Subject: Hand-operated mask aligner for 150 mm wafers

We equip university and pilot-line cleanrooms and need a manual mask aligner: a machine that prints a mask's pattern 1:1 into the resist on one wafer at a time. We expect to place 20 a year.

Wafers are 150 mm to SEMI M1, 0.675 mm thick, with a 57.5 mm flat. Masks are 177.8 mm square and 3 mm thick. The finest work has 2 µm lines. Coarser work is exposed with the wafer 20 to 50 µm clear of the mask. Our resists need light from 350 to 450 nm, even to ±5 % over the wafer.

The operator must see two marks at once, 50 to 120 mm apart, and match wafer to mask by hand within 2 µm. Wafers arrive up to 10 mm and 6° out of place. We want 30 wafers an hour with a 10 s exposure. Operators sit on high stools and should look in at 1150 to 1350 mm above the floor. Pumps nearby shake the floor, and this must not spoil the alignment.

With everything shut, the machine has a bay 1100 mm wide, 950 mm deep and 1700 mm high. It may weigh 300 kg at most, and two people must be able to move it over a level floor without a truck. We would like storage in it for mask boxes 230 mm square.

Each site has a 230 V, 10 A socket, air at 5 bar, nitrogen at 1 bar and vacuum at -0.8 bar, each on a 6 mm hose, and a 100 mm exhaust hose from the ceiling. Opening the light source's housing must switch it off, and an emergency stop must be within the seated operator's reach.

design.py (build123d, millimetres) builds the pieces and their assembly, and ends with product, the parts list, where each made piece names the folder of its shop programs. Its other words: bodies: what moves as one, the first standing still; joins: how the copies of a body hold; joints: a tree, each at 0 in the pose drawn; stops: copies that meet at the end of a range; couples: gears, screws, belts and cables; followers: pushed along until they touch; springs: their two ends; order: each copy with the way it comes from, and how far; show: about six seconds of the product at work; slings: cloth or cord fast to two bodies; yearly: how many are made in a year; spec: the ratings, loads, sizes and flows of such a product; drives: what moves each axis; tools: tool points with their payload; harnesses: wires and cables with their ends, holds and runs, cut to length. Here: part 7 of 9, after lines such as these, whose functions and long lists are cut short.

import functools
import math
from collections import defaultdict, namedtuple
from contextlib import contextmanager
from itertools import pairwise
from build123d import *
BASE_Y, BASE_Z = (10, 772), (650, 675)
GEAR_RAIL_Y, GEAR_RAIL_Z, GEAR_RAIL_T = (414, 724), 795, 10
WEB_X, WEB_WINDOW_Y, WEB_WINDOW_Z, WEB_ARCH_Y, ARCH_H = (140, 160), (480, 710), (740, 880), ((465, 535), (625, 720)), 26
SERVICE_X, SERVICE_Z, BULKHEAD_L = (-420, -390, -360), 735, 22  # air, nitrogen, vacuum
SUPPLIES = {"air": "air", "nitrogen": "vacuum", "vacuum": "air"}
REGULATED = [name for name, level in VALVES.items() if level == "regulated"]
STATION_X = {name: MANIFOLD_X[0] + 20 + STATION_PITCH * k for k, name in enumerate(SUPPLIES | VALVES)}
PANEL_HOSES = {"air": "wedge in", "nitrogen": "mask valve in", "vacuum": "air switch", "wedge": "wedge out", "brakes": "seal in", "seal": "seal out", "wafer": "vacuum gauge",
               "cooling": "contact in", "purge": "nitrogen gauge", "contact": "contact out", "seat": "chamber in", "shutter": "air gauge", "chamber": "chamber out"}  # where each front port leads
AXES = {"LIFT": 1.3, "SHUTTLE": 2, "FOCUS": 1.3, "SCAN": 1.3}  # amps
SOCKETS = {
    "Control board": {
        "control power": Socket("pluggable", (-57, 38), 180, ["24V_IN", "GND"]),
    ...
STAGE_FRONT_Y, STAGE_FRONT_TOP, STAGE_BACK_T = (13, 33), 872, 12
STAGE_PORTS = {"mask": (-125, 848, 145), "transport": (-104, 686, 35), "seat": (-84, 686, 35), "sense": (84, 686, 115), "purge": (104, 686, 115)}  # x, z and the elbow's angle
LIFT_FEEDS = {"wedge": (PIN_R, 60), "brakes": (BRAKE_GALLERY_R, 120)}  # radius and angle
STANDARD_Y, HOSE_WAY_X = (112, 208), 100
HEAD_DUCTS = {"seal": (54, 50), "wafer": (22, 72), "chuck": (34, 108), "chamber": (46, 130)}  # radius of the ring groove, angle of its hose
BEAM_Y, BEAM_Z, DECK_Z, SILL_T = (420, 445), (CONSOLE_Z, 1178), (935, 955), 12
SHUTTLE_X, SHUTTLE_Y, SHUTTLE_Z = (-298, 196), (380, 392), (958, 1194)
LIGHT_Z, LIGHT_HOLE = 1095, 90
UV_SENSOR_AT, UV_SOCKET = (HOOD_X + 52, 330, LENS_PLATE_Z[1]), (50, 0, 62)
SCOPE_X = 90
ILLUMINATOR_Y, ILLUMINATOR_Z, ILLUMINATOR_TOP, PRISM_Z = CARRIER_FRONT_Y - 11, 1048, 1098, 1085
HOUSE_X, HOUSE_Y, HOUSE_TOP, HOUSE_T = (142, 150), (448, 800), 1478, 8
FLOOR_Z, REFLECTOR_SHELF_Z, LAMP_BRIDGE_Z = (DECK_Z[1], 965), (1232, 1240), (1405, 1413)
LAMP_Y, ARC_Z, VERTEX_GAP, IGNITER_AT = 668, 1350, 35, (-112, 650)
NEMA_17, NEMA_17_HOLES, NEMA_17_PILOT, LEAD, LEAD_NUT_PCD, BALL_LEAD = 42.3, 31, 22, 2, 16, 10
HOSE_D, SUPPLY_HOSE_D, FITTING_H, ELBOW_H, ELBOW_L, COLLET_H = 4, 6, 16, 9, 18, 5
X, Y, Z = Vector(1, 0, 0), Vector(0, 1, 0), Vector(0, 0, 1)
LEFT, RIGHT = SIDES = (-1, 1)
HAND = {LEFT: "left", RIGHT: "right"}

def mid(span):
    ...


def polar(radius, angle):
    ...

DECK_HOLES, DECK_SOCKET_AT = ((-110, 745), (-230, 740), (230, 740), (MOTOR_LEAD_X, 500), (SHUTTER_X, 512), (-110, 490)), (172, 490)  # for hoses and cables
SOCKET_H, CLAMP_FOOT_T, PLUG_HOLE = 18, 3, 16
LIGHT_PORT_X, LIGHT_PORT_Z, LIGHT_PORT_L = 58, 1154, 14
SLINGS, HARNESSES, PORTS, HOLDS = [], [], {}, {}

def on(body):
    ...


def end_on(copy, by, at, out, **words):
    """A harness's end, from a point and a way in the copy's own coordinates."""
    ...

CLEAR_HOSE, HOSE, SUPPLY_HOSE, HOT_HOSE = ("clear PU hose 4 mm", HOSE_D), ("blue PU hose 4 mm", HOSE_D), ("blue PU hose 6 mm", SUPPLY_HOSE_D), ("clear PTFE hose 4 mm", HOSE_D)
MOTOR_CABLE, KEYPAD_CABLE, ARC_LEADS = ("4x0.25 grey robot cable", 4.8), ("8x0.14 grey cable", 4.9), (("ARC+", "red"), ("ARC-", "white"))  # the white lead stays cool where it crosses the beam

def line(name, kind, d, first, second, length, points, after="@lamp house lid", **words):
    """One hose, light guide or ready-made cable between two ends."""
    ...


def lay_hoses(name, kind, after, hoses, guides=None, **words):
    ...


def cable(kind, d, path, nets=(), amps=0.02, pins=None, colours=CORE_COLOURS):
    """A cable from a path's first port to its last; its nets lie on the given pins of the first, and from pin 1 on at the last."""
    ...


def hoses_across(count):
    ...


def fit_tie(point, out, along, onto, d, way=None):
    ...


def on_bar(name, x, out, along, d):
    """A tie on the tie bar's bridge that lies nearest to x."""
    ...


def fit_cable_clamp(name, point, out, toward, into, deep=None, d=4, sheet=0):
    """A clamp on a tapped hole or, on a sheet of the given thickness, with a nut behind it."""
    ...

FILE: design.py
def fit_base_holds(base):
    (front, _), (rear, _) = WEB_ARCH_Y
    ties = {"front arch": (-185, front + 25, X, 2), "rear arch": (-128, rear + 20, X, 3), "head arch": (-128, rear + 48, X, 6), "trunk": (-HOSE_WAY_X, 440, -Y, 5), "across": (0, 398, X, 2),
            "left": (-HOSE_WAY_X, 300, -Y, 3), "left front": (-HOSE_WAY_X, 150, -Y, 3), "right": (HOSE_WAY_X, 300, -Y, 2), "right front": (HOSE_WAY_X, 150, -Y, 2),
            "head valves": (-272, rear + 39, X, 4), "behind valves": (-232, rear + 20, X, 1), "rear trunk": (-90, 560, -Y, 3), "under bar": (-325, 455, X, 1)}
    HOLDS["web"] = fit_tie((-mid(WEB_X), 665, WEB_WINDOW_Z[0]), Z, X, "Web-1", hoses_across(2))
    HOLDS["web riser"] = fit_tie((-WEB_X[0], 735, 840), X, Z, "Web-1", 2 * HOSE_D)
    HOLDS["stage front"] = fit_tie((STAGE_PORTS["mask"][0], STAGE_FRONT_Y[1], 740), Y, Z, "Stage front-1", hoses_across(1))
    HOLDS["head base"] = fit_cable_clamp("Hose bundle clamp", (-37, 580, BASE_Z[1]), Z, -X, base)
    HOLDS.update({name: fit_tie((x, y, BASE_Z[1]), Z, along, base, hoses_across(count)) for name, (x, y, along, count) in ties.items()})


def hose_on_bar(port, along):
    """The pressure switches' hoses lie on the bar's front, the regulators' on its back."""
    return on_bar(f"{port} bar", PORTS[port]["at"][0], -Y if "switch" in port else Y, along, HOSE_D)


def lay_valve_hoses():
    """Through the left web: under the slides to the stage's front, in a loop to the head, and up into the lamp house."""
    rear, left, right = ("rear arch", "rear trunk"), ("trunk", "left", "left front"), ("trunk", "across", "right", "right front")
    hoses = [("transport valve", *rear, *left, "transport inside"), ("seat valve", *rear, *left, "seat inside"), ("purge valve", "behind valves", *rear, *right, "purge inside"),
             ("mask valve out", "under bar", "front arch", *left, "stage front", "mask inside"), ("sense switch", hose_on_bar("sense switch", -Z), "front arch", *right, "sense inside")]
    guides = {"right": [((HOSE_WAY_X - 4, 360, 683), -Y)], "stage front": [((-123, 72, 682), -Y), ((-125, 40, 715), Z)]}
    lay_hoses("Base hoses", HOSE, HOLDS["right front"]["tie"], hoses, guides, later=dict.fromkeys(("mask valve out", "sense switch", "sense switch bar"), "@regulator panel"))
    gathered = lambda name: ["head valves"] * (STATION_X[name] < HOLDS["head valves"]["at"][0])
    hoses = [(f"{name} valve", *gathered(name), "head arch", "head base", "head arm", f"{name} head") for name in LIFT_FEEDS | HEAD_DUCTS]
    lay_hoses("Head hoses", HOSE, "@levelling plate", hoses, slack={"head arm": 35})
    guides = {"house front": [((42, 545, DECK_Z[0] - 40), polar(1, -50)), ((*DECK_HOLES[4], DECK_Z[0] - 5), Z)], "house top": [((-120, LAMP_Y + 102, REFLECTOR_SHELF_Z[1]), Z)],
              "house": [((*DECK_HOLES[0], z), Z) for z in (DECK_Z[0] - 10, LIGHT_Z - 40)]}
    hoses = [("shutter valve", "web", "web riser", "deck rear", "deck", "house front", "shutter"), ("cooling valve", "web", "web riser", "house", "house top", "cooling jet")]
    lay_hoses("Lamp house hoses", HOT_HOSE, "@lamp house", hoses, guides)
    lay_hoses("Hard contact hose", HOSE, "@manifold", [("contact valve", "wafer vent")])


def lay_panel_hoses():
    after = "@regulator panel"
    for station, port in PANEL_HOSES.items():
        ties = [hose_on_bar(port, Z)] if PORTS[port]["at"][2] > GEAR_RAIL_Z else []
        lay_hoses(f"{port} hose".capitalize(), HOSE, after, [(f"{station} front", *ties, port)])
    for name in REGULATED:
        lay_hoses(f"{name} gauge hose".capitalize(), HOSE, after, [(f"{name} tap", f"{name} gauge")])
    for name, x in zip(SUPPLIES, SERVICE_X):  # their arch lets the rear panel come off
        crest = ((mid((x, STATION_X[name])), 690, 790), Y)
        lay_hoses(f"{name} supply hose".capitalize(), SUPPLY_HOSE, after, [(f"{name} supply", f"{name} inlet")], {f"{name} inlet": [crest]})


def lay_stage_hoses():
    line("Mask vacuum", *CLEAR_HOSE, PORTS["mask holder"], PORTS["mask outside"], 315, [(-177, 22, 972), (-213, 15, 969), (-230, 8, 951), (-223, 4, 926), (-191, 4, 897)])
    loops = {"seat": (450, [(10, -10, 888), (70, -10, 865), (101, -6, 817), (78, -2, 750), (30, 0, 718)]),
             "transport": (445, [(10, 4, 886), (64, 3, 860), (94, 2, 815), (72, 5, 754), (20, 6, 724), (-60, 4, 712)]),
             "purge": (435, [(20, -20, 899), (-32, -26, 882), (-72, -28, 842), (-76, -28, 806), (-52, -24, 772), (0, -18, 750), (66, -8, 740)]),
             "sense": (390, [(10, -6, 897), (-24, -18, 878), (-62, -20, 840), (-70, -20, 806), (-48, -17, 768), (0, -8, 741), (52, 4, 730)])}
    for name, loop in loops.items():
        line(f"Tray {name} hose", *CLEAR_HOSE, PORTS[f"{name} tray"], PORTS[f"{name} outside"], *loop)


def lay_microscope_lines(shuttle_plate):
    source = "Light source-1"
    for k, side in enumerate(SIDES):
        top = end_on(f"Illuminator tube-{k + 1}", "fitting", (0, 0, ILLUMINATOR_TOP - ILLUMINATOR_Z), Z)
        port = end_on(source, "fitting", (side * LIGHT_PORT_X, -LIGHT_PORT_L, 0), -Y)
        points = [(SCOPE_X + side * off, y, z) for off, y, z in ((24, 120, 1134), (34, 146, 1151), (50, 200, 1153))]
        line(f"Light guide {HAND[side]}", "black fibre bundle", 3, top, port, 250, points, cover="conduit 5")
    fixed = fit_cable_clamp("Bundle clamp", (HOUSE_X[1], DECK_SOCKET_AT[1], 1140), X, -Y, "House side right-1")
    with on("shuttle"):
        moving = fit_cable_clamp("Bundle clamp", (SHUTTLE_X[1] - 7, SHUTTLE_Y[0], 1184), -Y, -X, shuttle_plate)
        low = fit_cable_clamp("Twin clamp", (SCOPE_X + 20, SHUTTLE_Y[0], 1043), -Y, -Z, shuttle_plate)
        ties = {"riser": fit_tie((SHUTTLE_X[1] - 20, SHUTTLE_Y[0], 1100), -Y, -Z, shuttle_plate, 8), "beside hood": fit_tie((10, SHUTTLE_Y[0], 1044), -Y, -X, shuttle_plate, 3.2)}
    nets = SOCKETS["Driver board"]["microscope"].nets
    units = {"focus": (*MOTOR_CABLE, range(1, 5), AXES["FOCUS"]), "scan": (*MOTOR_CABLE, range(5, 9), AXES["SCAN"]),
             "light": ("2x0.25 grey robot cable", 4.8, (9, 10), 0.9), "dose": ("2x0.14 black robot cable", 3.2, (11, 12), 0.02)}
    HARNESSES.append({
        "name": "Microscope",
        "ends": {"deck": end_on("Deck socket-1", "M17 12", (0, 0, SOCKET_H), Z), "focus": end_on("Focus motor-1", "lead", (NEMA_17 / 2, 0, -16), X),
                 "scan": end_on("Scan motor-1", "lead", (NEMA_17 / 2, 14, -26), X), "light": end_on(source, "lead", (LIGHT_PORT_X + 10, 12, -80), X),
                 "dose": end_on("Uv sensor-1", "M8 4", UV_SOCKET, X)},
        "holds": {"fixed": fixed, "moving": moving, "low": low, **ties},
        "runs": [["deck", 117, "fixed", 315, [165, 470, 1225], [172, 425, 1254], [176, 380, 1225], "moving"],
                 ["moving", 300, [182, 360, 1130], [190, 290, 1130], [180, 270, 1200], "focus"],
                 ["moving", 185, [215, 355, 1125], [210, 340, 1085], "light"],
                 ["moving", 85, "riser", 120, [175, 372, 1058], [156, 372, 1035], "low", 112, "scan"],
                 ["low", 103, "beside hood", 90, "dose"]],
        "cables": [cable(kind, d, ("deck", unit), [nets[pin - 1] for pin in pins], amps, pins) for unit, (kind, d, pins, amps) in units.items()]})
